Our dealers keep asking for a tool changer for small cobots that you work by hand. Their customers are machine shops that swap between a gripper, a vacuum head and a deburring tool several times a shift. Today they undo four screws and eight hoses each time. The operator holds the tool in one hand, so the other has to lock it in one short movement, without tools and with no more than 50 N of push, oily fingers included. A knock on the changer must not be able to release the tool. Dealers sell extra tool sides on their own, so any tool side has to fit any robot side straight from the box, and the tool should come back to within 0.1 mm.

Both ends are ISO 9409-1-50-4-M6. It carries 18 kg and has to survive 45 N m of static bending. Eight separate air lines go through, up to 10 bar, with at least 2.7 mm clear bore and G1/8 ports on both sides. The air is shut off and vented before a change, so the lines needn't close themselves. Leave a flat place on each side for the dealers' electrical modules, which use four M3 screws on a 16 by 6 mm pattern. There is no power supply for the changer itself.

Every gram and millimetre comes off what the arm can do: stay under 1 kg for both sides together, under 70 mm added length, and within 95 mm of the wrist axis all round. We'd make about 500 a year. This sits towards the premium end: cost matters, but a changer that works loose after a year would cost us the dealers. Worn parts should be replaceable.

**Design reasoning**

**What pulls the two halves apart**

The payload weighs 18 × 9.81 = 177 N. The air is worse. A plug that seals in a 10 mm socket is pushed out with 78.5 N at 10 bar, so eight of them push with 628 N. The 45 N m is worse still, and it depends on how far out I hold the tool.

I hold it by three headed studs on a 70 mm circle. Tipping on two of them, the third carries 45,000 / (1.5 × 35) = 857 N, plus a third of payload and air: 1,125 N in all. A central ball lock is the obvious alternative. At 20 mm radius its holding points would see 1,500 N from bending alone, and it would fill the middle, where I want the air. A screwed ring clamps harder than anything else here, but it has to be turned a long way and regripped between hoses, and the operator has one short movement.

So a flat plate turns about the wrist axis, with three keyholes. The stud heads, 12.7 mm, pass through 14 mm openings, and a 20 degree swing brings 9 mm slots under them. The lever is one piece with the plate. The plate is only 4 mm thick, which helps the added length.

**No play, from one thumb**

Plain pins in bores need clearance, and the tool would rattle by it. Instead each stud has a nose tapered 25 degrees a side, pressed into a hardened seat in the robot body. That angle is well above steel's friction angle, so it lets go by itself. These three seats are the only faces by which the tool bears on the robot body.

A rigid plate with ramps can't press them reliably: the errors in the chain add up to as much as 0.08 mm, which means either play or a lever that won't close. I let the plate hang on a hub, and the hub on four bolts with disc springs on top of the robot body. Locking draws the hub down 0.15 mm, and each spring then gives 148 N, 592 N together.

The ramps beside each slot start with a steep lead-in, go on at 3.3 degrees to take up the springs, and finish at 1.8 degrees before a flat land, so the clamp doesn't try to turn the plate back. At the top of the slope, with MoS2 paste (friction 0.08) and a PTFE-coated washer (0.05), the plate needs 592 × (0.031 + 0.08) × 35 mm plus 592 × 0.05 × 25.75 mm, or 3.1 N m. With the thumb pad 67 mm out that is 46 N. At 55 mm it would be 56 N, over the limit.

592 N doesn't keep the seats shut at full bending. The tool tips over a line 17.5 mm from the axis, so they open at 592 × 0.0175 = 10 N m. Holding 45 N m shut takes about 3,000 N and some 230 N of thumb. The tool leans a little instead, which the buyer hasn't agreed to yet. Each spring bolt has a step that stands 0.025 mm above the body when a tool is locked in. When a seat opens, the far step lands after 0.025 / 38 = 0.7 mrad and carries the load solidly. The bolts come in 13 lengths, 0.01 mm apart, and the right one is picked at assembly.

A pin in a slot stops the swing at both ends, and a ball plunger holds the lever there. Against knocks there is a separate sprung bolt at the rim, which bites 2.4 mm into a notch in the plate. It has to be pulled back before the lever moves, and drops in by itself on closing.

**Eight lines through the joint**

Face seals would use up clamp force and lose their squeeze as the joint leans. Plugs with O-rings that seal radially don't care about either. Where the plugs are fixed matters more. In the robot body, their 628 N would exceed the clamp and open the seats on air alone. I press them into the hub, so that the push goes round through studs, plate and hub. Only the air on their 6 mm roots, where they slide in the robot body, still unloads the seats: 8 × 28.3 mm² at 10 bar, 226 N. With the payload hanging, 189 N remains.

The plugs stand on a 34 mm circle in two groups of four. Drillings run from them to G1/8 ports on facets of the rim, all slanted and some set sideways to reach their plugs and to miss screws and bolts. The plug's 2.8 mm bore is the narrowest bore. The ports set the height of both bodies: 14 mm leaves about 2.1 mm of metal above and below a thread. Hoses and fittings are the customer's; there is no cable.

**Materials and making**

A solid steel disc the size of one body weighs 0.7 kg, so both bodies, the wrist adapter and the tool flange are 6061 aluminium, anodised. The hub is 7075, because its thin shoulder carries the plate. Plate, studs and seats rub on each other under load, so they are hardened 420 stainless. At 500 a year, casting tools wouldn't pay, since nearly every face is machined anyway. Round pieces are turned from bar and then milled and drilled, with the ports done in an indexing jig. The plate is a laser blank, milled, hardened and ground. Its slopes are milled to run on past the finished top, so grinding leaves no step at their ends. Running fits get 0.1 mm of play, because the anodising takes some of it; pilots and press fits are masked.

Interchange rests on gauging. The studs' noses are held to 0.005 mm in height over the head's underside, their collars have 0.01 mm of play, and the three seats are bonded in together on a jig with three cones.

**Fitting and service**

Plugs and rings go into the hub, then washer and plate. The robot body, with its pins, seats and plunger in, goes over that group; disc springs and bolts follow. A master tool half is locked in, the gap is measured under a dial gauge, and the bolts are chosen. Then comes the latch. At the customer's, the adapter is screwed to the wrist first. The robot half follows with three M5 screws through round holes in the plate, which line up only with the lever open. Thread lock holds these screws; the locked plate lets them back off 0.8 mm, a whole turn, and only keeps them from falling out.

As seats and ramps wear, the springs follow and the gap grows; shorter bolts bring it back. A sump behind each seat takes dirt and gives a puller its grip.

**Against the brief**

- Both ISO faces and the module pattern: met, with four M6 on a 50 mm circle, a 31.5 mm centre and a 6 mm pin, and four M3 at 16 by 6 mm on a 23 by 13.4 mm flat.
- G1/8 ports: met for round fittings up to 14 mm across with an inner hexagon and a thread 5.5 mm long. A wider one fouls the lock plate's rim, which stands 0.7 mm out past the port facets.
- Added length under 70 mm: met, 59.6 mm.
- Within 95 mm of the axis: met, 85.6 mm at the latch bolt's tail when drawn back.
- Under 1 kg: met on the estimate, about 0.8 kg.
- Clear bore of 2.7 mm: met in every drilling, 2.8 mm at the plug. Under the plug's nose the air turns through a ring-shaped gap of about 0.8 mm, so the flow of a coupled line is to be tested.
- 50 N to lock: 46 N worked out with greased ramps; to be tested, with oily fingers too. At a dry friction of 0.15 it would be about 67 N, so the paste is part of the upkeep, and its interval has to be found.
- One short movement without tools: 23 mm at the pad, to be tested with hoses on, since the open lever's pad stands only 5 mm from the line of a 14 mm fitting. To open, the same hand also has to hold the latch back while the lever starts.
- No release by a knock: to be tested. The latch bolt blocks the plate, so a knock would have to draw the bolt and swing the lever at once.
- 18 kg, 45 N m and 10 bar: to be tested. The stud's thinnest section sees 60 MPa from the load; the plate is estimated at 230 MPa. The worst-placed M4 spring bolt carries (45,000 + 403 × 17.5) / 35 = 1,490 N, or 197 MPa at its 3.1 mm relief; tightening and fatigue have to be added to that.
- Return within 0.1 mm, and any tool side on any robot side: to be tested with several pairs.
- Wear and working loose over years of changes: to be tested. All screws have thread lock but those at the wrist, which need it too. Seats and bolts can be renewed, as can plate, studs and rings; new seats need the jig.
- Cost: not costed. Grinding and graded bolts are where it goes.

The weak spot is stiffness. With the payload hanging and 6 bar on all lines, the seats open at under 5 N m, and I estimate a lean of 2.7 mrad at 45 N m. At 6 bar an 18 kg tool held out level opens them once its centre is (592 − 136) × 17.5 / 177 = 45 mm from the seats, about 5 mm past the tool face, so most heavy tools will sag a little; at 10 bar it is 36 mm, and all of them do. The tapers bring the tool back when the load goes. Whether it returns within 0.1 mm under load has to be worked out at the tool's tip; if not, it takes stronger springs and a longer lever. Pushing eight sealed plugs home also takes about 70 N by estimate, on top of lifting the tool: 247 N in one hand at 18 kg. That is too much, so heavy tools need a stand to be changed from.

design.py (build123d, millimetres) builds the pieces and their assembly, and ends with product, the parts list, where each made piece names the folder of its shop programs. Its other words: bodies: what moves as one, the first standing still; joins: how the copies of a body hold; joints: a tree, each at 0 in the pose drawn; after: joints that move first; holds_by: the pair that keeps a setting, or hand, or load; loose: taken away before the rest moves; stops: copies that meet at the end of a range; followers: pushed along until they touch; springs: their two ends; order: each copy with the way it comes from, and how far; show: about six seconds of the product at work; stands: false if it is held, hung or bolted down; mounted: what a wall, door or bench holds; hosted: borne by the machine named in part_of; part_of: the larger machine; yearly: how many are made in a year; spec: the ratings, loads, sizes and flows of such a product; turn: leaves its place by turning; tools: tool points with their payload; tolerances: datums, sizes and fits that matter, by piece. Part 1 of 2:

FILE: design.py
"""Manual tool changer for a cobot wrist: a keyhole lock plate on three studs, and eight air lines.

Every round piece has the wrist axis as Z and the module flat toward +X. Angles count from that flat.
The air lines have no valves, and are vented before a change.

The hub floats on four disc springs and carries the plate and the plugs. Locking draws it down, and the springs then
pull the studs' tapered noses into three hardened seats, the only faces by which the tool bears on the robot body.
The four bolts that carry the hub are picked by length, so that their steps all but touch the body with a tool locked in:
bending that the springs can't hold goes through these steps, and the tool doesn't rock on the springs.
The air in the sockets pushes hub and tool apart within that sprung group, so that it doesn't unload the seats.
"""
from math import cos, hypot, pi, radians, sin, sqrt, tan

from build123d import *


# Wrist face and tool face, both ISO 9409-1-50-4-M6
ISO_BOLT_R = 25
ISO_BOLT_ANGLES = (45, 135, 225, 315)
ISO_PIN_ANGLE = 180
ISO_PIN_D = 6
ISO_CENTRE_D = 31.5
ISO_RIM_D = 63

# Fits, edges and holes
# Pilots, their seats, press fits, dowel holes and threads are masked in anodising, and keep the play that is drawn.
PILOT_PLAY = 0.02
WIDE_PILOT_PLAY = 0.04
RUN_PLAY = 0.1  # running faces take the hard coat, which closes a fit by 0.025 for each coated piece
PRESS, SLIP = 0.02, 0.03
EDGE, FINE_EDGE = 0.3, 0.2
LEAD_IN = 0.5
POINT = 140  # carbide drills
JIG_POINT = 118  # HSS drills
PITCH = {2.5: 0.45, 3: 0.5, 4: 0.7, 5: 0.8, 6: 1}
FINE_PITCH, FINE_RELIEF_D = 0.75, 4.9  # M6 x 0.75 on the studs
CLEAR = {3: 3.4, 5: 5.5, 6: 6.6}
HEAD_BORE = {3: 6, 5: 9.5}
DOWEL_D, DOWEL_L, DOWEL_DEPTH, DOWEL_DRILLED = 4, 10, 5, 6
SPARE = 0.5  # room beyond a dowel's free end
REAM_STOCK = 0.2
TRUE_PLACE, PLUG_PLACE = 0.02, 0.04  # position tolerances of stud and dowel holes, and of the air plugs' holes
MILLED_LEVEL, TURNED_LEVEL, GROUND_LEVEL = 0.015, 0.012, 0.005  # plus or minus, after coating, on the faces that set the draw
PLAY_LEVEL = 0.03  # likewise, on those that set the plate's end play
RAMP_LEVEL = 0.05  # likewise, on the ramps under the plate's ground top

# Both black bodies
BODY_D, BODY_H = 90, 14
FACET_R = 44.3
PORT_ANGLES = (30, 65, 95, 150, -150, -95, -65, -30)
PORT_D, PORT_PITCH, PORT_DRILL = 9.728, 0.907, 8.8  # ISO 228 G1/8, for round fittings with an inner hexagon
PORT_THREAD, PORT_DEPTH = 7, 8.4  # for fittings with a 5.5 stud
FLAT_R = 43.5
MODULE_SCREW, MODULE_SPAN, MODULE_RISE = 3, 16, 6
MODULE_THREAD, MODULE_DEPTH = 4.5, 5.5
CENTRE_BORE = 18

# Air plugs: two groups of four
PLUG_R = 17
PLUG_ANGLES = (30, 70, 110, 150, -150, -110, -70, -30)
PLUG_D, PLUG_L, PLUG_NOSE = 9.7, 7.5, 2.5
PLUG_BORE = 2.8
SEAL_D, SEAL_CORD = 7.5, 1.5
GROOVE_D, GROOVE_AT, GROOVE_W = 7.6, 2, 2
STEM_D, STEM_L, STEM_PRESS = 6.5, 6, 0.03  # pressed into the hub up to the shoulder, against which the air pushes it
ROOT_D, ROOT_PLAY, ROOT_L = 6, 0.2, 3.7  # spigot that slides and seals in the robot body
ROOT_SEAL_D, ROOT_CORD = 4, 1.2
ROOT_GROOVE_D, ROOT_GROOVE_AT, ROOT_GROOVE_W = 4.1, 1.2, 1.6

# Lock plate, in its locked position
PLATE_T = 4
SWING = 20
STUD_R = 35
STUD_ANGLES = (0, 120, 240)
KEYHOLE_D, SLOT_W, SLOT_PAST = 14, 9, 5
ACCESS_D = 11
STOP_ANGLE, STOP_SLOT_W = 164, 4.2
LEVER_ANGLE, LEVER_R, LEVER_W, LEVER_TAPER, LEVER_ROOT = 188, 67, 17, 7, 10
LEVER_BOSS_H = 1.3  # a ring of its own, so that the plate's faces can be ground right across
NOTCH_W, NOTCH_DEPTH = 3.2, 3.2
CORNER = 1.3  # inside corners of the notch and the latch
JOURNAL_D = 48
STEP_D, STEP_DEPTH, STEP_ROOT = 54, 1.8, 0.25  # takes the hub's shoulder and the washer
EYE_D = 10
RAMP_D = 14.3
RAMPS = ((0.8, 3), (0.35, 10), (0.25, 13))  # depth and angle of the lead-in that catches a stud, of the slope that takes up the springs, and of the one that draws it onto its land
RAMP_RUN_OUT = 2 * RAMP_LEVEL  # the slopes run on so far above the finished top, so that grinding leaves no step at their ends
END_PLAY = 0.15

# Thumb pad
PAD_H, PAD_EDGE = 2.7, 1
CAP_H, CAP_EDGE = 1.5, 1.2
EYE_PLAY = 0.1  # the cap is pressed in until both shoulders grip the lever
CAP_PIN_D, CAP_PIN_L, CAP_PRESS, PAD_BORE_DEPTH = 6, 5, 0.03, 5.5

# Detent for both ends of the swing: a press-in ball plunger, GN 614 size 6
DETENT_R, DETENT_ANGLE = 32, -80
BALL_D, BALL_STROKE, DIMPLE_D, DIMPLE_ANGLES = 5, 1.5, 3.6, (DETENT_ANGLE, DETENT_ANGLE + SWING)
PLUNGER_D, PLUNGER_L, PLUNGER_RIM_D, PLUNGER_RIM = 6, 7, 6.5, 1
PLUNGER_BORE_DEPTH, PLUNGER_DRILLED, PLUNGER_RIM_BORE = 7.5, 8.5, 6.7

# Hub
HUB_D, HUB_FACE_D, HUB_PROUD, HUB_BEVEL = 55, 50, 2.5, 1.7
HUB_MOUTH = 1
HUB_DOWEL_R, HUB_DOWEL_ANGLE = 15, 180
RIM_GAP = 0.2  # the rim only covers the plate's step
SHOULDER_D, SHOULDER_ROOT = 53.6, 0.8  # carries the plate
WASHER_D, WASHER_BORE, WASHER_T = 53.4, 49.6, 0.5  # PTFE-coated and greased
HUB_PILOT = 3.5  # the journal runs on into the robot body, and slides there
HUB_THREAD, HUB_DRILLED = 7.2, 8.4
HUB_SHOULDER = HUB_PROUD + STEP_DEPTH - WASHER_T
HUB_H = HUB_PROUD + PLATE_T + END_PLAY + HUB_PILOT

# Clamp: each spring bolt is screwed home in the hub, and hangs on a disc spring on top of the robot body
DRAW = 0.15  # how far locking draws the hub down from its rest; body, seat, stud, plate, washer and hub together move it by 0.08 at most
STOP_GAP = 0.025  # so much further, and the bolts' steps land on the robot body and carry the tool; set at assembly, within half a grade
PULL_GRADE, PULL_GRADES = 0.01, 13  # the bolts' shanks are made in so many lengths, a grade apart; the middle one is drawn
DISC_D, DISC_BORE, DISC_T, DISC_FREE = 16, 8.2, 0.4, 0.9  # DIN 2093 C 16
DISC_LOCKED = 0.57  # its height with a tool locked in: 148 N, against 108 N at rest and 152 N on the stop
PULL_R, PULL_ANGLES = 20.5, (10, 90, 190, 270)
PULL_THREAD, PULL_THREAD_L, PULL_RELIEF_D, PULL_RELIEF_W = 4, 6.7, 3.1, 1.3
PULL_SHANK_D, PULL_HOLE, PULL_STEP_D = 5.8, 6.1, 8
PULL_HEAD_D, PULL_HEAD_H = 11, 4
PULL_KEY, PULL_KEY_DEPTH, PULL_KEY_PILOT, PULL_KEY_DRILLED = 3, 2.5, 3.1, 3.5
PULL_SHANK_L = BODY_H - HUB_PILOT + DRAW + STOP_GAP
PULL_STEP_H = DISC_LOCKED - STOP_GAP

# Inside the robot body
STUD_BORE = 13.2  # greased; it only leads a stud to its seat
SEAT_D, SEAT_H = 13, 3.6  # the three seats are bonded in together, on a jig with three cones
SEAT_AT = 0.9  # where its mouth stands on the stud's nose
SUMP_D, SUMP_DEPTH = 10, 1.2  # behind a seat, for dirt and for a puller
BODY_SCREW, BODY_SCREW_L, BODY_SCREW_BORE, BODY_SCREW_SUNK = 5, 16, 9, 5.5
BODY_SCREW_ANGLES = (50, 180, 310)
ACCESS_ANGLES = [a + SWING for a in BODY_SCREW_ANGLES]  # the plate's round holes meet these screws when it is open
RISER_DEPTH, RISER_DRILLED, RISER_MOUTH_D, RISER_MOUTH_ANGLE = 4.2, 7.6, 6.8, 60
ROBOT_WAY_D, ROBOT_WAY_Z = 3.5, (8, 9.4)  # height in the port and at the riser
ROBOT_WAY_SIDE = (0, 0, 1, 0, 0, -1, 0, 0)  # two pass beside spring bolts
STOP_PIN_DEPTH, STOP_PIN_DRILLED = 6.5, 7.5
TOP_PILOT_D, TOP_PILOT_DEPTH = 22, 2.5
TOP_DOWEL_ANGLE = 198
LATCH_SEAT_R = 44.8

# Wrist adapter
ADAPTER_D, ADAPTER_H, ADAPTER_EDGE = 80, 12, 1
SPIGOT_H, ADAPTER_PILOT_H = 4, 2
ADAPTER_WEB = 5.5
WELL_IN_R, WELL_OUT_R = 12, 31  # room for the wrist screws' heads and the disc springs
POCKET_R, POCKET_W = 32, 10
POCKET_SPANS = ((-33, 33), (67, 163), (214, 293))
WRIST_SCREW, WRIST_SCREW_L = 6, 12

# Safety latch; lengths count from its seat on the robot body
# It works as a sprung bolt in the plate's notch, drawn back by the slide underneath
LATCH_ANGLE = -80
LATCH_L, LATCH_W, LATCH_H, LATCH_ROUND = 33.5, 9.5, 19, 4
NECK_L, NECK_W = 11.5, 6.5
GRIP_FROM, GRIP_TO, GRIP_INSET, GRIP_W, GRIP_DEPTH, GRIP_FADE = 14.5, 14, 2, 1.6, 0.8, 3.5
LATCH_RELIEF, LATCH_RELIEF_H = 0.5, 4.3  # clears the plate's rim
BOLT_D, BOLT_L, BOLT_Z, BOLT_BITE = 2.5, 40, 2.2, 2.4  # one straight rod
TAIL_D = 3.1  # its shoulder stops on the slide's lug
BOLT_BORE, TAIL_BORE = 2.6, 3.2
BOLT_GROOVE_D, BOLT_GROOVE_W = 1.7, 1.85  # takes the set screw's dog point
LATCH_TRAVEL = 3
LUG_AT, LUG_L, LUG_W, LUG_H, LUG_PLAY = 9, 6, 4.4, 5.2, 0.4
SPRING_ROOM_END, SPRING_ROOM_H = 27, 4.4
LATCH_SPRING_D, LATCH_WIRE, LATCH_COILS, LATCH_FREE = 4.2, 0.4, 8, 15.5  # 2 to 3.5 N, so that an oily fingertip draws the smooth slide
SLIDE_AT, SLIDE_L, SLIDE_W, SLIDE_T, SLIDE_ROUND, SLIDE_GAP = 8.5, 22.5, 7.25, 2.2, 2, 0.1
NAIL_AT, NAIL_L, NAIL_W, NAIL_DEPTH = 19, 4, 1.6, 1
SET_SCREW, SET_SCREW_L, SET_SCREW_AT = 2.5, 3, 11.5
DOG_D, DOG_L = 1.5, 0.7
LATCH_SCREW, LATCH_SCREW_L, LATCH_SCREW_Z, LATCH_GRIP = 3, 20, 14, 15
LATCH_THREAD, LATCH_DRILLED = 6, 7
LATCH_PIN_D, LATCH_PIN_L, LATCH_PIN_Z, LATCH_PIN_DRILLED = 3, 10, 7, 6  # next to the bolt, whose load it takes
BOLT_TIP = BODY_D / 2 - LATCH_SEAT_R - BOLT_BITE
BOLT_SHOULDER = LUG_AT + LUG_L - BOLT_TIP

# Tool body
JOINT_GAP = 0.3  # under the plate and the hub's face when locked
RECESS_D = 56  # takes the hub
SOCKET_D, SOCKET_DEPTH, SOCKET_DRILL, SOCKET_DRILLED = 10, 6.5, 9.8, 7
SOCKET_MOUTH_D, SOCKET_MOUTH_ANGLE = 10.8, 30  # 15 degrees a side: the eight greased rings go in with about 70 N
TOOL_WAY_D, TOOL_WAY_Z = 3, (6.5, 4.8)  # height in the port and at the socket
TOOL_WAY_SIDE = (0, -2.5, 1.5, -0.5, 0, -1.5, 0, -0.5)  # each passes beside the flange screws
BOSS_D, BOSS_H, TOOL_BORE = 58, 5, 20
STAND_HOLE_D, STAND_HOLE_R, STAND_HOLE_ANGLE = 4, 42, 180
STAND_HOLE_DEPTH = 5
RECESS_DEPTH = HUB_PROUD

# Studs
HEAD_D, HEAD_H, HEAD_CONE, NOSE_ANGLE, NOSE_ROUND = 12.7, 10, 4, 25, 1
NECK_D, NECK_ROUND = 7.6, 0.5
COLLAR_D, COLLAR_H, COLLAR_PLAY = 11, 2.2, 0.01  # sunk flush; it places the nose for its seat
STUD_THREAD, STUD_THREAD_L, STUD_RELIEF_W = 6, 8.5, 1.4
STUD_TAPPED, STUD_DRILLED = 11.85, 13
STUD_KEY, STUD_KEY_DEPTH, STUD_KEY_PILOT, STUD_KEY_DRILLED = 5, 3.5, 5.1, 7
NECK_H = COLLAR_H + JOINT_GAP + PLATE_T
SEAT_MOUTH = HEAD_H - HEAD_CONE + SEAT_AT - END_PLAY - DRAW  # above the robot body's underside

# Tool flange
FLANGE_H, ISO_CENTRE_DEPTH = 15, 8
FLANGE_GAP = 0.2  # so that it seats on the boss alone
FLANGE_SCREW, FLANGE_SCREW_SUNK = 5, 5.5
FLANGE_SCREW_ANGLES = (70, 160, 250, 340)
FLANGE_SCREW_L, FLANGE_THREAD, FLANGE_DRILLED = 12, 8.7, 9.9
FLANGE_DOWEL_R, FLANGE_DOWEL_ANGLE = 23, 0
TOOL_SCREW = 6
FLANGE_FLOOR = FLANGE_H - BOSS_H

APART = 28
ROBOT_TURN = -171
PLATE_Z = FLANGE_H + BODY_H + APART
BODY_Z = PLATE_Z + PLATE_T + END_PLAY
STROKE = APART - JOINT_GAP - DRAW

BALL_Z = BALL_D / 2 * sqrt(2) - DIMPLE_D / 2  # above the plate, in a 90 degree dimple
LATCH_FITTED = SPRING_ROOM_END - LUG_AT - LUG_L

UP = (Align.CENTER, Align.CENTER, Align.MIN)
DOWN = (Align.CENTER, Align.CENTER, Align.MAX)


def polar(r, angle):
    return r * cos(radians(angle)), r * sin(radians(angle))


def from_above(r, angles, z):
    """Mouths of holes on a circle, in a face that looks up."""
    return Locations(*[Location((*polar(r, a), z)) for a in angles])


def from_below(r, angles, z):
    return Locations(*[Location((*polar(r, a), z), (180, 0, 0)) for a in angles])


def facing(r, angle, z, side=0):
    """The mouth of a hole in an upright face at radius r."""
    out, across = Vector(*polar(1, angle)), Vector(*polar(1, angle + 90))
    return Plane(out * r + across * side + Vector(0, 0, z), x_dir=across, z_dir=out)


def hole(d, depth, point=None, mouth=0):
    """Cuts a hole at each current location, with a drill's point and a chamfered mouth if asked for."""
    Cylinder(d / 2, depth, align=DOWN, mode=Mode.SUBTRACT)
    if point:
        with Locations((0, 0, -depth)):
            Cone(0, d / 2, d / 2 / tan(radians(point / 2)), align=DOWN, mode=Mode.SUBTRACT)
    if mouth:
        Cone(d / 2, d / 2 + mouth, mouth, align=DOWN, mode=Mode.SUBTRACT)


def tapped(d, depth, drilled, point=POINT):
    hole(d - PITCH[d], drilled, point)
    hole(d, depth)


def reamed(d, depth, drilled):
    hole(round(d) - REAM_STOCK, drilled, POINT)
    hole(d, depth, mouth=EDGE)


def seal_lead_in(d, mouth_d, angle):
    """The cone that leads an O-ring into a bore; angle is the whole cone's."""
    Cone(d / 2, mouth_d / 2, (mouth_d - d) / 2 / tan(radians(angle / 2)), align=DOWN, mode=Mode.SUBTRACT)


def nose_d(height):
    """Diameter of a stud's nose, so far above where its taper starts."""
    return HEAD_D - 2 * height * tan(radians(NOSE_ANGLE))


def section(*points):
    """Half of a round piece's section, as (radius, z)."""
    with BuildSketch(Plane.XZ) as half:
        Polygon(*points, align=None)
    return half.sketch


def rim(part, d, z):
    """The round edge of diameter d at height z."""
    return [e for e in part.edges().filter_by(GeomType.CIRCLE) if abs(2 * e.radius - d) < 1e-3 and abs(e.arc_center.Z - z) < 1e-3]


def arc_slot(r, start, end, width):
    SlotArc(Edge.make_circle(r, start_angle=start, end_angle=end), width, mode=Mode.SUBTRACT)


def body_flats(latch):
    """(radius, angle) of each flat on a body's rim."""
    return [(FLAT_R, 0), *[(FACET_R, a) for a in PORT_ANGLES], *[(LATCH_SEAT_R, LATCH_ANGLE)] * latch]


def body_outline(latch):
    with BuildSketch() as outline:
        Circle(BODY_D / 2)
        for r, angle in body_flats(latch):
            with PolarLocations(r, 1, angle):
                Rectangle(BODY_D, BODY_D, align=(Align.MIN, Align.CENTER), mode=Mode.SUBTRACT)
    return outline.sketch


def port_mouths():
    return [facing(FACET_R, a, BODY_H / 2) for a in PORT_ANGLES]


def module_mouths():
    return [facing(FLAT_R, 0, (BODY_H + j * MODULE_RISE) / 2, i * MODULE_SPAN / 2) for i in (-1, 1) for j in (-1, 1)]


def airway(port, plug, sides, heights):
    """Mouth and length of the drilling from a port to its plug; sides and heights hold in the port and at the plug."""
    middle = facing(FACET_R - PORT_DEPTH / 2, port, heights[0], sides[0]).origin
    end = facing(PLUG_R * cos(radians(plug - port)), port, heights[1], sides[1]).origin
    out = (middle - end).normalized()
    mouth = middle + out * (PORT_DEPTH / 2)
    return Plane(mouth, z_dir=out), (mouth - end).length


def robot_airways():
    return [airway(a, b, (s, s + PLUG_R * sin(radians(b - a))), ROBOT_WAY_Z) for a, b, s in zip(PORT_ANGLES, PLUG_ANGLES, ROBOT_WAY_SIDE)]


def tool_airways():
    return [airway(a, b, (s, s), TOOL_WAY_Z) for a, b, s in zip(PORT_ANGLES, PLUG_ANGLES, TOOL_WAY_SIDE)]


def rim_holes(airways, way_d):
    """Air ports with their drillings, and the module's four threads."""
    with Locations(*port_mouths()):
        hole(PORT_DRILL, PORT_DEPTH, JIG_POINT)
        hole(PORT_D, PORT_THREAD)
    for mouth, length in airways:
        with Locations(mouth):
            hole(way_d, length, JIG_POINT)
    with Locations(*module_mouths()):
        tapped(MODULE_SCREW, MODULE_THREAD, MODULE_DEPTH, JIG_POINT)


def latch_mouth(z):
    """A hole in the latch's seat on the robot body; z counts from the plate's underside."""
    return facing(LATCH_SEAT_R, LATCH_ANGLE, z - PLATE_T - END_PLAY)


def adapter_well():
    with BuildSketch() as well:
        Circle(WELL_OUT_R)
        Circle(WELL_IN_R, mode=Mode.SUBTRACT)
        for start, end in POCKET_SPANS:
            SlotArc(Edge.make_circle(POCKET_R, start_angle=start, end_angle=end), POCKET_W)
    return well.sketch


def make_wrist_adapter():
    spigot, pilot = ISO_CENTRE_D - PILOT_PLAY, TOP_PILOT_D - PILOT_PLAY
    with BuildPart() as adapter:
        Cylinder(ADAPTER_D / 2, ADAPTER_H, align=UP)
        Cylinder(spigot / 2, ADAPTER_H + SPIGOT_H, align=UP)
        Cylinder(pilot / 2, ADAPTER_PILOT_H, align=DOWN)
        Hole(CENTRE_BORE / 2)
        chamfer(rim(adapter, ADAPTER_D, ADAPTER_H), ADAPTER_EDGE)
        chamfer(rim(adapter, ADAPTER_D, 0), EDGE)
        chamfer(rim(adapter, spigot, ADAPTER_H + SPIGOT_H) + rim(adapter, pilot, -ADAPTER_PILOT_H), LEAD_IN)
        chamfer(rim(adapter, CENTRE_BORE, ADAPTER_H + SPIGOT_H) + rim(adapter, CENTRE_BORE, -ADAPTER_PILOT_H), LEAD_IN)
        extrude(adapter_well(), ADAPTER_H - ADAPTER_WEB, mode=Mode.SUBTRACT)
        with from_below(ISO_BOLT_R, ISO_BOLT_ANGLES, 0):
            hole(CLEAR[WRIST_SCREW], ADAPTER_H)
        with from_below(ISO_BOLT_R, [ISO_PIN_ANGLE], ADAPTER_H - ADAPTER_WEB):
            hole(ISO_PIN_D - PRESS, ADAPTER_WEB, mouth=EDGE)
        with from_below(STUD_R, BODY_SCREW_ANGLES, 0):
            hole(BODY_SCREW, ADAPTER_H)
        with from_below(STUD_R, [TOP_DOWEL_ANGLE], 0):
            reamed(DOWEL_D + SLIP, DOWEL_DEPTH + SPARE, DOWEL_DRILLED + SPARE)
    return adapter.part


def make_robot_body():
    with BuildPart() as body:
        extrude(body_outline(latch=True), BODY_H)
        chamfer(body.edges().group_by(Axis.Z)[0] + body.edges().group_by(Axis.Z)[-1], EDGE)
        with from_above(0, [0], BODY_H):
            hole(CENTRE_BORE, BODY_H)
            hole(TOP_PILOT_D, TOP_PILOT_DEPTH, mouth=LEAD_IN)
        with from_below(0, [0], 0):
            hole(JOURNAL_D, HUB_PILOT, mouth=LEAD_IN)
        with from_below(STUD_R, STUD_ANGLES, 0):
            hole(STUD_BORE, SEAT_MOUTH, mouth=LEAD_IN)
            hole(SEAT_D, SEAT_MOUTH + SEAT_H)
            hole(SUMP_D, SEAT_MOUTH + SEAT_H + SUMP_DEPTH)
        with from_below(PLUG_R, PLUG_ANGLES, HUB_PILOT):
            hole(ROOT_D - REAM_STOCK, RISER_DRILLED, POINT)
            hole(ROOT_D, RISER_DEPTH)
            seal_lead_in(ROOT_D, RISER_MOUTH_D, RISER_MOUTH_ANGLE)
        with from_below(STUD_R, BODY_SCREW_ANGLES, 0):
            hole(CLEAR[BODY_SCREW], BODY_H)
            hole(BODY_SCREW_BORE, BODY_SCREW_SUNK)
        with from_above(PULL_R, PULL_ANGLES, BODY_H):
            hole(PULL_HOLE, BODY_H, mouth=FINE_EDGE)
        with from_below(STUD_R, [STOP_ANGLE], 0):
            reamed(DOWEL_D - PRESS, STOP_PIN_DEPTH, STOP_PIN_DRILLED)
        with from_below(HUB_DOWEL_R, [HUB_DOWEL_ANGLE], HUB_PILOT):
            reamed(DOWEL_D - PRESS, DOWEL_DEPTH, DOWEL_DRILLED)
        with from_above(STUD_R, [TOP_DOWEL_ANGLE], BODY_H):
            reamed(DOWEL_D - PRESS, DOWEL_DEPTH, DOWEL_DRILLED)
        with from_below(DETENT_R, [DETENT_ANGLE], 0):
            reamed(PLUNGER_D - PRESS, PLUNGER_BORE_DEPTH, PLUNGER_DRILLED)
            hole(PLUNGER_RIM_BORE, PLUNGER_RIM)
        rim_holes(robot_airways(), ROBOT_WAY_D)
        with Locations(latch_mouth(LATCH_SCREW_Z)):
            tapped(LATCH_SCREW, LATCH_THREAD, LATCH_DRILLED, JIG_POINT)
        with Locations(latch_mouth(LATCH_PIN_Z)):
            hole(LATCH_PIN_D - PRESS, LATCH_PIN_DRILLED + SPARE, JIG_POINT, mouth=EDGE)
    return body.part


def make_stud_seat():
    outside = SEAT_D - PILOT_PLAY
    with BuildPart() as seat:
        revolve(section((nose_d(SEAT_AT) / 2, 0), (outside / 2, 0), (outside / 2, SEAT_H), (nose_d(SEAT_AT + SEAT_H) / 2, SEAT_H)), Axis.Z)
        chamfer(rim(seat, outside, SEAT_H), EDGE)
    return seat.part


def make_hub():
    journal, skirt = JOURNAL_D - RUN_PLAY, HUB_PROUD - RIM_GAP
    with BuildPart() as hub:
        revolve(section(
            (0, 0), (HUB_FACE_D / 2, 0), (HUB_D / 2, HUB_BEVEL), (HUB_D / 2, skirt), (SHOULDER_D / 2, skirt),
            (SHOULDER_D / 2, HUB_SHOULDER), (journal / 2, HUB_SHOULDER), (journal / 2, HUB_H), (0, HUB_H)), Axis.Z)
        chamfer(rim(hub, journal, HUB_H), LEAD_IN)
        fillet(rim(hub, journal, HUB_SHOULDER), SHOULDER_ROOT)
        with from_below(0, [0], 0):
            hole(CENTRE_BORE, HUB_H, mouth=HUB_MOUTH)
        with from_below(PLUG_R, PLUG_ANGLES, 0):
            hole(STEM_D, HUB_H, mouth=EDGE)
        with from_above(PULL_R, PULL_ANGLES, HUB_H):
            tapped(PULL_THREAD, HUB_THREAD, HUB_DRILLED)
        with from_above(HUB_DOWEL_R, [HUB_DOWEL_ANGLE], HUB_H):
            hole(DOWEL_D + SLIP, HUB_H, mouth=EDGE)
    return hub.part


def make_spring_bolt():
    head, top = PULL_SHANK_L + PULL_STEP_H, PULL_SHANK_L + PULL_STEP_H + PULL_HEAD_H
    with BuildPart() as bolt:
        revolve(section(
            (0, -PULL_THREAD_L), (PULL_THREAD / 2, -PULL_THREAD_L), (PULL_THREAD / 2, -PULL_RELIEF_W), (PULL_RELIEF_D / 2, -PULL_RELIEF_W),
            (PULL_RELIEF_D / 2, 0), (PULL_SHANK_D / 2, 0), (PULL_SHANK_D / 2, PULL_SHANK_L), (PULL_STEP_D / 2, PULL_SHANK_L),
            (PULL_STEP_D / 2, head), (PULL_HEAD_D / 2, head), (PULL_HEAD_D / 2, top), (0, top)), Axis.Z)
        chamfer(rim(bolt, PULL_THREAD, -PULL_THREAD_L) + rim(bolt, PULL_HEAD_D, top), LEAD_IN)
        with from_above(0, [0], top):
            hole(PULL_KEY_PILOT, PULL_KEY_DRILLED, POINT)
        hex_socket(PULL_KEY, PULL_KEY_DEPTH, top)
    return bolt.part


def plate_outline():
    x, y = polar(LEVER_W / 2, 90 + LEVER_TAPER)  # where a flank leaves the lever's round end
    root = y - (LEVER_R + x - STUD_R) * tan(radians(LEVER_TAPER))
    with BuildLine() as lever:
        Polyline((LEVER_R + x, y), (STUD_R, root), (STUD_R, -root), (LEVER_R + x, -y))
        ThreePointArc((LEVER_R + x, -y), (LEVER_R + LEVER_W / 2, 0), (LEVER_R + x, y))
    with BuildSketch() as outline:
        Circle(BODY_D / 2)
        add(Face(lever.wire()), rotation=LEVER_ANGLE)
        roots = [v for v in outline.vertices() if abs(hypot(v.X, v.Y) - BODY_D / 2) < 1e-3 and v.X < 0]
        fillet(roots, LEVER_ROOT)
    return outline.sketch


def stop_slot_span():
    """Centres of the slot's ends: each end meets the pin at one end of the swing."""
    inset = (STOP_SLOT_W - DOWEL_D) / 2 / radians(STUD_R)
    return STOP_ANGLE + inset, STOP_ANGLE + SWING - inset


def notch_outline():
    with BuildSketch() as notch:
        with PolarLocations(BODY_D / 2, 1, LATCH_ANGLE):
            RectangleRounded(2 * NOTCH_DEPTH, NOTCH_W, CORNER)
    return notch.sketch


def plate_face():
    """The plate's outline with its keyholes, stop slot and latch notch."""
    with BuildSketch() as face:
        add(plate_outline())
        for angle in STUD_ANGLES:
            arc_slot(STUD_R, angle - SLOT_PAST, angle + SWING, SLOT_W)
        with PolarLocations(STUD_R, len(STUD_ANGLES), SWING):
            Circle(KEYHOLE_D / 2, mode=Mode.SUBTRACT)
        arc_slot(STUD_R, *stop_slot_span(), STOP_SLOT_W)
        add(notch_outline(), mode=Mode.SUBTRACT)
    return face.sketch


def keyholes(face):
    return sorted(face.inner_wires(), key=lambda wire: -wire.length)[:len(STUD_ANGLES)]


def ramp_ends(depth, angle):
    """Where a slope of the first keyhole starts, under the plate's top, and where it runs out."""
    return Vector(*polar(STUD_R, SWING), PLATE_T - depth), Vector(*polar(STUD_R, SWING - angle), PLATE_T)


def ramp(depth, angle):
    """The room that a stud's head sweeps as it climbs one slope."""
    foot, top = ramp_ends(depth, angle)
    run = Vector(top.X - foot.X, top.Y - foot.Y)
    level = Plane(foot, x_dir=run, z_dir=(0, 0, 1))
    with BuildPart() as swept:
        with BuildSketch(level):
            with Locations((-run.length / 2, 0)):
                SlotCenterToCenter(run.length, RAMP_D)
        extrude(amount=(top - foot).length, dir=(top - foot).normalized())
        with Locations(foot):
            Cylinder(RAMP_D / 2, depth, align=UP)
        with BuildSketch(level):
            with Locations((run.length / 2, 0)):
                SlotCenterToCenter(run.length, RAMP_D)
        extrude(amount=depth, mode=Mode.INTERSECT)
    return swept.part


def make_lock_plate():
    with BuildPart() as plate:
        extrude(plate_outline(), PLATE_T)
        chamfer(plate.edges().group_by(Axis.Z)[0] + plate.edges().group_by(Axis.Z)[-1], EDGE)
        extrude(plate_face(), PLATE_T, mode=Mode.INTERSECT)
        chamfer([e for keyhole in keyholes(plate.faces().sort_by(Axis.Z)[0]) for e in keyhole.edges()], FINE_EDGE)
        with from_below(0, [0], 0):
            hole(STEP_D, STEP_DEPTH)
        fillet(rim(plate, STEP_D, STEP_DEPTH), STEP_ROOT)
        with from_below(0, [0], STEP_DEPTH):
            hole(JOURNAL_D, PLATE_T, mouth=EDGE)
        with from_below(STUD_R, ACCESS_ANGLES, 0):
            hole(ACCESS_D, PLATE_T, mouth=FINE_EDGE)
        with from_below(LEVER_R, [LEVER_ANGLE], 0):
            hole(EYE_D, PLATE_T)
        with from_above(DETENT_R, DIMPLE_ANGLES, PLATE_T):
            Cone(0, DIMPLE_D / 2, DIMPLE_D / 2, align=DOWN, mode=Mode.SUBTRACT)
        for slope in [ramp(*sizes) for sizes in RAMPS]:
            with PolarLocations(0, len(STUD_ANGLES)):
                add(slope, mode=Mode.SUBTRACT)
    return plate.part


def make_thrust_washer():
    with BuildPart() as washer:
        Cylinder(WASHER_D / 2, WASHER_T, align=UP)
        Hole(WASHER_BORE / 2)
    return washer.part


def make_lever_boss():
    with BuildPart() as boss:
        Cylinder(LEVER_W / 2, LEVER_BOSS_H, align=UP)
        Hole(EYE_D / 2)
    return boss.part


def make_thumb_pad():
    boss, boss_h = EYE_D - EYE_PLAY, PLATE_T + LEVER_BOSS_H - EYE_PLAY
    with BuildPart() as pad:
        Cylinder(LEVER_W / 2, PAD_H, align=DOWN)
        fillet(rim(pad, LEVER_W, -PAD_H), PAD_EDGE)
        Cylinder(boss / 2, boss_h, align=UP)
        chamfer(rim(pad, boss, boss_h), EDGE)
        with from_above(0, [0], boss_h):
            hole(CAP_PIN_D, PAD_BORE_DEPTH, mouth=EDGE)
    return pad.part


def make_pad_cap():
    pin = CAP_PIN_D + CAP_PRESS
    with BuildPart() as cap:
        Cylinder(LEVER_W / 2, CAP_H, align=UP)
        fillet(rim(cap, LEVER_W, CAP_H), CAP_EDGE)
        Cylinder(pin / 2, CAP_PIN_L, align=DOWN)
        chamfer(rim(cap, pin, -CAP_PIN_L), LEAD_IN)
    return cap.part


def hex_socket(across, depth, z):
    with BuildSketch(Plane.XY.offset(z - depth)) as key:
        RegularPolygon(across / 2, 6, major_radius=False)
    extrude(key.sketch, depth, mode=Mode.SUBTRACT)


def make_air_plug():
    stem, spigot, top = STEM_D + STEM_PRESS, ROOT_D - ROOT_PLAY, HUB_H + ROOT_L
    with BuildPart() as plug:
        revolve(section(
            (0, -PLUG_L), (PLUG_D / 2, -PLUG_L), (PLUG_D / 2, 0), (stem / 2, 0), (stem / 2, STEM_L),
            (spigot / 2, STEM_L + 2 * LEAD_IN), (spigot / 2, top), (0, top)), Axis.Z)
        fillet(rim(plug, PLUG_D, -PLUG_L), PLUG_NOSE)
        chamfer(rim(plug, spigot, top), EDGE)
        for d, z, width in ((GROOVE_D, -GROOVE_AT - GROOVE_W, GROOVE_W), (ROOT_GROOVE_D, HUB_H + ROOT_GROOVE_AT, ROOT_GROOVE_W)):
            revolve(section((d / 2, z), (PLUG_D, z), (PLUG_D, z + width), (d / 2, z + width)), Axis.Z, mode=Mode.SUBTRACT)
        Hole(PLUG_BORE / 2)
    return plug.part


def grip_path():
    """Middle line of the finger groove in the latch's sides, as (x, z)."""
    x, z = LATCH_L - GRIP_INSET, LATCH_H - GRIP_INSET
    with BuildLine() as path:
        FilletPolyline((GRIP_FROM, z), (x, z), (x, GRIP_TO), radius=LATCH_ROUND - GRIP_INSET)
    return path.wire()


def grip_fade_ends():
    """Ends of the line from which the groove's floor rises to the side's face, as (x, z)."""
    return (GRIP_FROM, LATCH_H - GRIP_INSET), (LATCH_L - LATCH_ROUND, LATCH_H - GRIP_INSET)


def grip_fade(side):
    """The scoop under the finger groove, in the side that looks toward y = side."""
    (x0, z), (x1, _) = grip_fade_ends()
    with BuildPart() as scoop:
        for depth, drop in ((GRIP_DEPTH, 0), (0, GRIP_FADE)):
            with BuildSketch(Plane.XZ.offset(side * (depth - LATCH_W / 2))):
                with Locations(((x0 + x1) / 2, z - drop / 2)):
                    RectangleRounded(x1 - x0 + GRIP_W, GRIP_W + drop + FINE_EDGE, GRIP_W / 2 - 0.01)
        loft()
    return scoop.part


def latch_outline():
    with BuildSketch(Plane.XZ) as outline:
        Rectangle(LATCH_L, LATCH_H, align=(Align.MIN, Align.MIN))
        fillet(outline.vertices().sort_by_distance((LATCH_L, LATCH_H))[0], LATCH_ROUND)
    return outline.sketch


def latch_pockets():
    """End and depth of the lug's pocket, whose ends stop the slide, and of the spring's."""
    return (LUG_AT + LUG_L + LATCH_TRAVEL, LUG_H + LUG_PLAY), (SPRING_ROOM_END, SPRING_ROOM_H)


def latch_pocket(end):
    with BuildSketch() as pocket:
        with Locations((LUG_AT, 0)):
            RectangleRounded(end - LUG_AT, LUG_W + LUG_PLAY, CORNER, align=(Align.MIN, Align.CENTER))
    return pocket.sketch


def make_latch_housing():
    with BuildPart() as housing:
        extrude(latch_outline(), LATCH_W / 2, both=True)
        with BuildSketch():
            with Locations((0, (NECK_W + LATCH_W) / 2), (0, -(NECK_W + LATCH_W) / 2)):
                RectangleRounded(2 * NECK_L, LATCH_W, (LATCH_W - NECK_W) / 2)
        extrude(amount=LATCH_H, mode=Mode.SUBTRACT)
        for y in (LATCH_W / 2, -LATCH_W / 2):
            with BuildSketch(Plane.XZ.offset(y)):
                SlotArc(grip_path(), GRIP_W)
            extrude(amount=GRIP_DEPTH, both=True, mode=Mode.SUBTRACT)
        for side in (1, -1):
            add(grip_fade(side), mode=Mode.SUBTRACT)
        Box(LATCH_RELIEF, LATCH_W, LATCH_RELIEF_H, align=(Align.MIN, Align.CENTER, Align.MIN), mode=Mode.SUBTRACT)
        for end, depth in latch_pockets():
            extrude(latch_pocket(end), depth, mode=Mode.SUBTRACT)
        with Locations(facing(LATCH_L, 0, BOLT_Z)):
            hole(BOLT_BORE, LATCH_L)
            hole(TAIL_BORE, LATCH_L - SPRING_ROOM_END + CORNER, mouth=FINE_EDGE)
        with Locations(facing(LATCH_L, 0, LATCH_SCREW_Z)):
            hole(CLEAR[LATCH_SCREW], LATCH_L)
            hole(HEAD_BORE[LATCH_SCREW], LATCH_L - LATCH_GRIP)
        with Locations(facing(0, 180, LATCH_PIN_Z)):
            reamed(LATCH_PIN_D + SLIP, LATCH_PIN_L / 2 + SPARE, LATCH_PIN_DRILLED + SPARE)
    return housing.part


def slide_outline():
    with BuildSketch() as outline:
        with Locations((SLIDE_AT, -LATCH_W / 2)):
            Rectangle(SLIDE_L, SLIDE_W, align=(Align.MIN, Align.MIN))
        fillet(outline.vertices().group_by(Axis.X)[0].sort_by(Axis.Y)[-1], SLIDE_ROUND)
    return outline.sketch


def lug_outline():
    with BuildSketch() as outline:
        with Locations((LUG_AT, 0)):
            RectangleRounded(LUG_L, LUG_W, CORNER, align=(Align.MIN, Align.CENTER))
    return outline.sketch


def make_latch_slide():
    under = Plane.XY.offset(-SLIDE_GAP - SLIDE_T)
    with BuildPart() as slide:
        extrude(under * slide_outline(), SLIDE_T)
        extrude(under * lug_outline(), SLIDE_T + SLIDE_GAP + LUG_H)
        with BuildSketch(under):
            with Locations((NAIL_AT, 0)):
                SlotOverall(NAIL_L, NAIL_W)
        extrude(amount=NAIL_DEPTH, mode=Mode.SUBTRACT)
        with Locations(facing(LUG_AT + LUG_L, 0, BOLT_Z)):
            hole(BOLT_BORE, LUG_L)
        with Locations((SET_SCREW_AT, 0, 0)):
            Hole(SET_SCREW / 2)
    return slide.part


def make_latch_bolt():
    groove = SET_SCREW_AT - BOLT_TIP - BOLT_GROOVE_W / 2
    with BuildPart() as bolt:
        revolve(section(
            (0, 0), (BOLT_D / 2, 0), (BOLT_D / 2, groove), (BOLT_GROOVE_D / 2, groove), (BOLT_GROOVE_D / 2, groove + BOLT_GROOVE_W),
            (BOLT_D / 2, groove + BOLT_GROOVE_W), (BOLT_D / 2, BOLT_SHOULDER), (TAIL_D / 2, BOLT_SHOULDER), (TAIL_D / 2, BOLT_L), (0, BOLT_L)), Axis.Z)
        chamfer(rim(bolt, BOLT_D, 0), LEAD_IN)
        chamfer(rim(bolt, TAIL_D, BOLT_L), EDGE)
    return bolt.part


def make_tool_body():
    boss, floor = BOSS_D - WIDE_PILOT_PLAY, BODY_H - RECESS_DEPTH
    with BuildPart() as body:
        extrude(body_outline(latch=False), BODY_H)
        chamfer(body.edges().group_by(Axis.Z)[0] + body.edges().group_by(Axis.Z)[-1], EDGE)
        Cylinder(boss / 2, BOSS_H, align=DOWN)
        chamfer(rim(body, boss, -BOSS_H), LEAD_IN)
        with from_above(0, [0], BODY_H):
            hole(RECESS_D, RECESS_DEPTH, mouth=EDGE)
            hole(TOOL_BORE, BODY_H + BOSS_H)
        with from_above(PLUG_R, PLUG_ANGLES, floor):
            hole(SOCKET_DRILL, SOCKET_DRILLED, JIG_POINT)
            hole(SOCKET_D, SOCKET_DEPTH)
            seal_lead_in(SOCKET_D, SOCKET_MOUTH_D, SOCKET_MOUTH_ANGLE)
        with from_above(STUD_R, STUD_ANGLES, BODY_H):
            hole(STUD_THREAD - FINE_PITCH, STUD_DRILLED)
            hole(STUD_THREAD, STUD_TAPPED)
            hole(COLLAR_D, COLLAR_H, mouth=EDGE)
        with from_below(ISO_BOLT_R, FLANGE_SCREW_ANGLES, -BOSS_H):
            tapped(FLANGE_SCREW, FLANGE_THREAD, FLANGE_DRILLED)
        with from_below(FLANGE_DOWEL_R, [FLANGE_DOWEL_ANGLE], -BOSS_H):
            reamed(DOWEL_D - PRESS, DOWEL_DEPTH, DOWEL_DRILLED)
        with from_below(STAND_HOLE_R, [STAND_HOLE_ANGLE], 0):
            hole(STAND_HOLE_D, STAND_HOLE_DEPTH, POINT)
        rim_holes(tool_airways(), TOOL_WAY_D)
    return body.part


def make_stud():
    collar, top = COLLAR_D - COLLAR_PLAY, NECK_H + HEAD_H
    with BuildPart() as stud:
        revolve(section(
            (0, -STUD_THREAD_L), (STUD_THREAD / 2, -STUD_THREAD_L), (STUD_THREAD / 2, -STUD_RELIEF_W), (FINE_RELIEF_D / 2, -STUD_RELIEF_W),
            (FINE_RELIEF_D / 2, 0), (collar / 2, 0), (collar / 2, COLLAR_H), (NECK_D / 2, COLLAR_H), (NECK_D / 2, NECK_H),
            (HEAD_D / 2, NECK_H), (HEAD_D / 2, top - HEAD_CONE), (nose_d(HEAD_CONE) / 2, top), (0, top)), Axis.Z)
        chamfer(rim(stud, STUD_THREAD, -STUD_THREAD_L), LEAD_IN)
        chamfer(rim(stud, collar, 0), EDGE)
        chamfer(rim(stud, HEAD_D, NECK_H), FINE_EDGE)
        fillet(rim(stud, nose_d(HEAD_CONE), top), NOSE_ROUND)
        fillet(rim(stud, NECK_D, COLLAR_H) + rim(stud, NECK_D, NECK_H), NECK_ROUND)
        with from_above(0, [0], top):
            hole(STUD_KEY_PILOT, STUD_KEY_DRILLED, POINT)
        hex_socket(STUD_KEY, STUD_KEY_DEPTH, top)
    return stud.part


def make_tool_flange():
    top = FLANGE_H - FLANGE_GAP
    with BuildPart() as flange:
        Cylinder(ISO_RIM_D / 2, top, align=UP)
        chamfer(rim(flange, ISO_RIM_D, 0), EDGE)
        chamfer(rim(flange, ISO_RIM_D, top), LEAD_IN)
        with from_above(0, [0], top):
            hole(BOSS_D, top - FLANGE_FLOOR, mouth=EDGE)
        with from_below(0, [0], 0):
            hole(ISO_CENTRE_D, ISO_CENTRE_DEPTH, mouth=EDGE)
        with from_below(ISO_BOLT_R, ISO_BOLT_ANGLES, 0):
            hole(TOOL_SCREW, FLANGE_FLOOR)
        with from_below(ISO_BOLT_R, [ISO_PIN_ANGLE], 0):
            hole(ISO_PIN_D, FLANGE_FLOOR, mouth=EDGE)
        with from_below(ISO_BOLT_R, FLANGE_SCREW_ANGLES, 0):
            hole(CLEAR[FLANGE_SCREW], FLANGE_FLOOR)
            hole(HEAD_BORE[FLANGE_SCREW], FLANGE_SCREW_SUNK)
        with from_above(FLANGE_DOWEL_R, [FLANGE_DOWEL_ANGLE], FLANGE_FLOOR):
            reamed(DOWEL_D + SLIP, DOWEL_DEPTH + SPARE, DOWEL_DRILLED + SPARE)
    return flange.part


def make_spring(d, wire, length):
    with BuildPart() as spring:
        Cylinder(d / 2, length, align=UP)
        Hole(d / 2 - wire)
    return spring.part


def make_cap_screw(d, length):
    """ISO 4762."""
    head_d, key = {3: (5.5, 2.5), 5: (8.5, 4), 6: (10, 5)}[d]
    with BuildPart() as screw:
        Cylinder(head_d / 2, d, align=UP)
        Cylinder(d / 2, length, align=DOWN)
        chamfer(rim(screw, head_d, d) + rim(screw, d, -length), d / 10)
        hex_socket(key, 0.55 * d, d)
    return screw.part


def make_disc_spring():
    """DIN 2093, with the hub at rest."""
    rise = DISC_LOCKED + DRAW - DISC_T
    with BuildPart() as disc:
        revolve(section((DISC_D / 2, 0), (DISC_D / 2, DISC_T), (DISC_BORE / 2, rise + DISC_T), (DISC_BORE / 2, rise)), Axis.Z)
    return disc.part


def make_set_screw():
    """ISO 4028, with a dog point."""
    with BuildPart() as screw:
        Cylinder(SET_SCREW / 2, SET_SCREW_L - DOG_L, align=DOWN)
        chamfer(rim(screw, SET_SCREW, DOG_L - SET_SCREW_L), EDGE)
        Cylinder(DOG_D / 2, SET_SCREW_L, align=DOWN)
        hex_socket(1.3, 1.2, 0)
    return screw.part


def make_dowel(d, length):
    """ISO 2338."""
    with BuildPart() as pin:
        Cylinder(d / 2, length, align=UP)
        chamfer(pin.edges().filter_by(GeomType.CIRCLE), d / 10)
    return pin.part


def make_o_ring(bore, cord):
    with BuildPart() as ring:
        Torus((bore + cord) / 2, cord / 2)
    return ring.part


def make_plunger():
    """The sleeve of the ball plunger; its spring is inside."""
    room, out = BALL_D + SLIP, BALL_D / 2 - BALL_STROKE
    with BuildPart() as sleeve:
        Cylinder(PLUNGER_D / 2, PLUNGER_L, align=UP)
        chamfer(rim(sleeve, PLUNGER_D, PLUNGER_L), EDGE)
        Cylinder(PLUNGER_RIM_D / 2, PLUNGER_RIM, align=UP)
        with Locations((0, 0, out)):
            Sphere(room / 2, mode=Mode.SUBTRACT)
            Cylinder(room / 2, BALL_STROKE + BALL_D / 2, align=UP, mode=Mode.SUBTRACT)
    return sleeve.part


def make_ball():
    with BuildPart() as ball:
        Sphere(BALL_D / 2)
    return ball.part


ROBOT = Rot(0, 0, ROBOT_TURN)
TOOL = Rot(0, 0, ROBOT_TURN + SWING)
LATCH = ROBOT * Rot(0, 0, LATCH_ANGLE) * Pos(LATCH_SEAT_R, 0, PLATE_Z)
OUTWARD = Rot(0, 90, 0)
HEAD_DOWN = Rot(180, 0, 0)
HUB_Z = PLATE_Z - HUB_PROUD
ADAPTER_Z = BODY_Z + BODY_H
WEB_Z = ADAPTER_Z + ADAPTER_H - ADAPTER_WEB
BALL_AT = PLATE_Z + PLATE_T + BALL_Z
BALL_OUT = BALL_D / 2 - BALL_Z - END_PLAY


def on(half, r, angle, z):
    return half * Pos(*polar(r, angle), z)

if __name__ == "__main__":
    plug, stud, dowel = make_air_plug(), make_stud(), make_dowel(DOWEL_D, DOWEL_L)
    plug_seal, root_seal = make_o_ring(SEAL_D, SEAL_CORD), make_o_ring(ROOT_SEAL_D, ROOT_CORD)
    wrist_screw, body_screw = make_cap_screw(WRIST_SCREW, WRIST_SCREW_L), make_cap_screw(BODY_SCREW, BODY_SCREW_L)
    flange_screw = make_cap_screw(FLANGE_SCREW, FLANGE_SCREW_L)
    seat, spring_bolt, disc = make_stud_seat(), make_spring_bolt(), make_disc_spring()
    assembly = Compound(children=[
        ROBOT * Pos(0, 0, ADAPTER_Z) * make_wrist_adapter(),  # Wrist adapter-1
        *[on(ROBOT, ISO_BOLT_R, a, WEB_Z) * HEAD_DOWN * wrist_screw for a in ISO_BOLT_ANGLES],  # Wrist screw
        on(ROBOT, ISO_BOLT_R, ISO_PIN_ANGLE, WEB_Z) * make_dowel(ISO_PIN_D, DOWEL_L),  # Wrist dowel-1
        ROBOT * Pos(0, 0, BODY_Z) * make_robot_body(),  # Robot body-1
        *[on(ROBOT, STUD_R, a, BODY_Z + BODY_SCREW_SUNK) * HEAD_DOWN * body_screw for a in BODY_SCREW_ANGLES],  # Body screw
        on(ROBOT, STUD_R, TOP_DOWEL_ANGLE, ADAPTER_Z - DOWEL_DEPTH) * dowel,  # Dowel-1
        on(ROBOT, HUB_DOWEL_R, HUB_DOWEL_ANGLE, BODY_Z + HUB_PILOT + DOWEL_DEPTH - DOWEL_L) * dowel,  # Dowel-2
        on(ROBOT, STUD_R, STOP_ANGLE, BODY_Z + STOP_PIN_DEPTH - DOWEL_L) * dowel,  # Stop pin-1
        on(ROBOT, DETENT_R, DETENT_ANGLE, BALL_AT) * make_ball(),  # Detent ball-1
        on(ROBOT, DETENT_R, DETENT_ANGLE, BODY_Z) * make_plunger(),  # Detent sleeve-1
        *[on(ROBOT, STUD_R, a, BODY_Z + SEAT_MOUTH) * seat for a in STUD_ANGLES],  # Stud seat
        ROBOT * Pos(0, 0, PLATE_Z) * make_lock_plate(),  # Lock plate-1
        on(ROBOT, LEVER_R, LEVER_ANGLE, PLATE_Z) * make_thumb_pad(),  # Thumb pad-1
        on(ROBOT, LEVER_R, LEVER_ANGLE, PLATE_Z + PLATE_T) * make_lever_boss(),  # Lever boss-1
        on(ROBOT, LEVER_R, LEVER_ANGLE, PLATE_Z + PLATE_T + LEVER_BOSS_H) * make_pad_cap(),  # Pad cap-1
        ROBOT * Pos(0, 0, HUB_Z + HUB_SHOULDER) * make_thrust_washer(),  # Thrust washer-1
        ROBOT * Pos(0, 0, HUB_Z) * make_hub(),  # Hub-1
        *[on(ROBOT, PULL_R, a, HUB_Z + HUB_H) * spring_bolt for a in PULL_ANGLES],  # Spring bolt
        *[on(ROBOT, PULL_R, a, ADAPTER_Z) * disc for a in PULL_ANGLES],  # Disc spring
        *[on(ROBOT, PLUG_R, a, HUB_Z) * plug for a in PLUG_ANGLES],  # Air plug
        *[on(ROBOT, PLUG_R, a, HUB_Z - GROOVE_AT - GROOVE_W / 2) * plug_seal for a in PLUG_ANGLES],  # Plug seal
        *[on(ROBOT, PLUG_R, a, HUB_Z + HUB_H + ROOT_GROOVE_AT + ROOT_GROOVE_W / 2) * root_seal for a in PLUG_ANGLES],  # Root seal
        LATCH * make_latch_housing(),  # Latch housing-1
        LATCH * Pos(LATCH_GRIP, 0, LATCH_SCREW_Z) * OUTWARD * make_cap_screw(LATCH_SCREW, LATCH_SCREW_L),  # Latch screw-1
        LATCH * Pos(-LATCH_PIN_L / 2, 0, LATCH_PIN_Z) * OUTWARD * make_dowel(LATCH_PIN_D, LATCH_PIN_L),  # Latch dowel-1
        LATCH * make_latch_slide(),  # Latch slide-1
        LATCH * Pos(BOLT_TIP, 0, BOLT_Z) * OUTWARD * make_latch_bolt(),  # Latch bolt-1
        LATCH * Pos(SET_SCREW_AT, 0, BOLT_Z - BOLT_GROOVE_D / 2 - SET_SCREW_L) * HEAD_DOWN * make_set_screw(),  # Set screw-1
        LATCH * Pos(LUG_AT + LUG_L, 0, BOLT_Z) * OUTWARD * make_spring(LATCH_SPRING_D, LATCH_WIRE, LATCH_FITTED),  # Latch spring-1
        TOOL * Pos(0, 0, FLANGE_H) * make_tool_body(),  # Tool body-1
        *[on(TOOL, STUD_R, a, FLANGE_H + BODY_H - COLLAR_H) * stud for a in STUD_ANGLES],  # Stud
        on(TOOL, FLANGE_DOWEL_R, FLANGE_DOWEL_ANGLE, FLANGE_FLOOR + DOWEL_DEPTH - DOWEL_L) * dowel,  # Dowel-3
        TOOL * make_tool_flange(),  # Tool flange-1
        *[on(TOOL, ISO_BOLT_R, a, FLANGE_SCREW_SUNK) * HEAD_DOWN * flange_screw for a in FLANGE_SCREW_ANGLES],  # Flange screw
    ])


def point(place):
    return [round(v, 3) for v in place.position]


def copies(name, places):
    return [f"{name}-{n + 1}" for n in range(len(places))]


def made(folder, material, finish, **more):
    return {"folder": folder, "material": material, "finish": finish, **more}


def thread(male, d, pitch, r, angle, z0, z1):
    return {"male": male, "d": d, "pitch": pitch, "from": [*polar(r, angle), z0], "to": [*polar(r, angle), z1]}


def air(inlet, outlet):
    return {"of": "air", "bar": BAR, "in": point(inlet), "out": point(outlet), "bore": CLEAR_BORE}


def drawing(datums, *features):
    return {"general": "ISO 2768-mK", "datums": datums, "features": list(features)}


def fit(d, z, size):
    """A round face about the piece's axis."""
    return {"at": [d / 2, 0, z], "size": size}


def bores(r, angles, z, position=TRUE_PLACE):
    return [{"at": [*polar(r, a), z], "size": "H7", "position": position} for a in angles]


def level(r, angle, z, band):
    return {"at": [*polar(r, angle), z], "place": band}


def put(names, way=None, travel=30):
    return {"put": names, "from": way, "travel": travel} if way else {"put": names}


ALUMINIUM, STRONG_ALUMINIUM, STAINLESS, SPRING_STEEL = "aluminium 6061-T6", "aluminium 7075-T6", "stainless steel 420", "spring steel"
BOLT_STEEL = "alloy steel 42CrMo4"  # as sold, 30 HRC
SPRING_WIRE = "stainless steel 304"
CLEAR_ANODISED, BLACK_ANODISED, BLUE_ANODISED = "#dcdde0 anodised aluminium", "#1c1c1e anodised aluminium", "#2f86d0 anodised aluminium"
PLUNGER = f"press-in spring ball plunger GN 614-{PLUNGER_D}-NI, 6 to 12 N"
ABOVE, BELOW = [0, 0, 1], [0, 0, -1]
RADIAL = [*polar(1, ROBOT_TURN + LATCH_ANGLE), 0]

PAYLOAD_KG, MOMENT_NM, BAR, CLEAR_BORE, THUMB = 18, 45, 10, 2.7, 50
WEIGHT = round(9.81 * PAYLOAD_KG)
AIR_PUSH = round(len(PLUG_ANGLES) * pi * SOCKET_D ** 2 / 4 * BAR / 10)
STUD_PULL = round((WEIGHT + AIR_PUSH) / len(STUD_ANGLES) + 1000 * MOMENT_NM / (1.5 * STUD_R))  # the tool half tips on the other two seats
# Clamp: 590 N, 570 to 610 over the tolerances of all sizes.
# The sockets' 628 N at 10 bar goes round through studs, plate and hub. Only the air on the plugs' 6 mm roots, 226 N,
# and the payload's 177 N pull on the seats, which leaves 187 N on them.
# The seats stay shut to 10 N m of bending, and to 4.5 N m with the payload hanging and 6 bar on all lines. Beyond that the far
# bolt's step carries the tool, which leans by 2.7 mrad at the static rating, and the tapers bring it back to its place.
# Thumb: 45 N at the top of the slope, with MoS2 paste on the ramps (friction 0.08) and the PTFE-coated washer (0.05).

product = {
    "name": "Manual cobot tool changer",
    "yearly": 500,
    "part_of": "collaborative robot arm",
    "stands": False,
    "mounted": ["Wrist adapter-1"],
    "pieces": {
        "Wrist adapter": made("wrist_adapter", ALUMINIUM, CLEAR_ANODISED),
        "Robot body": made("robot_body", ALUMINIUM, BLACK_ANODISED),
        "Hub": made("hub", STRONG_ALUMINIUM, BLACK_ANODISED, threads=[thread(False, PULL_THREAD, PITCH[PULL_THREAD], PULL_R, a, HUB_H, HUB_H - HUB_THREAD) for a in PULL_ANGLES]),
        "Spring bolt": made("spring_bolt", BOLT_STEEL, "blackened steel", threads=[thread(True, PULL_THREAD, PITCH[PULL_THREAD], 0, 0, -PULL_RELIEF_W, -PULL_THREAD_L)]),
        "Stud seat": made("stud_seat", STAINLESS, "stainless steel"),
        "Lock plate": made("lock_plate", STAINLESS, "stainless steel"),
        "Lever boss": made("lever_boss", STAINLESS, "stainless steel"),
        "Thrust washer": made("thrust_washer", SPRING_STEEL, "dark grey paint"),
        "Thumb pad": made("thumb_pad", ALUMINIUM, BLUE_ANODISED),
        "Pad cap": made("pad_cap", ALUMINIUM, BLUE_ANODISED),
        "Air plug": made("air_plug", ALUMINIUM, BLUE_ANODISED),
        "Latch housing": made("latch_housing", ALUMINIUM, BLACK_ANODISED),
        "Latch slide": made("latch_slide", ALUMINIUM, BLACK_ANODISED),
        "Latch bolt": made("latch_bolt", STAINLESS, "blackened steel"),
        "Latch spring": made("latch_spring", SPRING_WIRE, "stainless steel"),
        "Tool body": made("tool_body", ALUMINIUM, BLACK_ANODISED, threads=[thread(False, STUD_THREAD, FINE_PITCH, STUD_R, a, BODY_H - COLLAR_H, BODY_H - STUD_TAPPED) for a in STUD_ANGLES]),
        "Stud": made("stud", STAINLESS, "stainless steel", threads=[thread(True, STUD_THREAD, FINE_PITCH, 0, 0, -STUD_RELIEF_W, -STUD_THREAD_L)]),
        "Tool flange": made("tool_flange", ALUMINIUM, CLEAR_ANODISED),
        "Wrist screw": {"bought": f"ISO4762 M{WRIST_SCREW}x{WRIST_SCREW_L}", "hosted": True},
        "Body screw": {"bought": f"ISO4762 M{BODY_SCREW}x{BODY_SCREW_L} thread lock", "finish": "blackened steel"},
        "Flange screw": {"bought": f"ISO4762 M{FLANGE_SCREW}x{FLANGE_SCREW_L} thread lock", "finish": "stainless steel"},
        "Latch screw": {"bought": f"ISO4762 M{LATCH_SCREW}x{LATCH_SCREW_L} thread lock", "finish": "blackened steel"},
        "Set screw": {"bought": f"dog-point set screw ISO 4028 M{SET_SCREW}x{SET_SCREW_L} thread lock", "material": "steel", "finish": "blackened steel",
                      "threads": [thread(True, SET_SCREW, PITCH[SET_SCREW], 0, 0, 0, DOG_L - SET_SCREW_L)]},
        "Wrist dowel": {"bought": f"ISO2338 {ISO_PIN_D}x{DOWEL_L}"},
        "Dowel": {"bought": f"ISO2338 {DOWEL_D}x{DOWEL_L}"},
        "Stop pin": {"bought": f"ISO2338 {DOWEL_D}x{DOWEL_L}"},
        "Latch dowel": {"bought": f"ISO2338 {LATCH_PIN_D}x{LATCH_PIN_L}"},
        "Detent sleeve": {"bought": PLUNGER, "material": "stainless steel 303", "finish": "stainless steel"},
        "Detent ball": {"bought": PLUNGER, "material": STAINLESS, "finish": "chrome"},
        "Disc spring": {"bought": f"disc spring DIN 2093 C {DISC_D}x{DISC_BORE}x{DISC_T}, free height {DISC_FREE}", "material": SPRING_STEEL, "finish": "blackened steel"},
        "Plug seal": {"bought": f"ORING {SEAL_D}x{SEAL_CORD}", "material": "rubber NBR", "finish": "black rubber"},
        "Root seal": {"bought": f"ORING {ROOT_SEAL_D}x{ROOT_CORD}", "material": "rubber NBR", "finish": "black rubber"},
    },
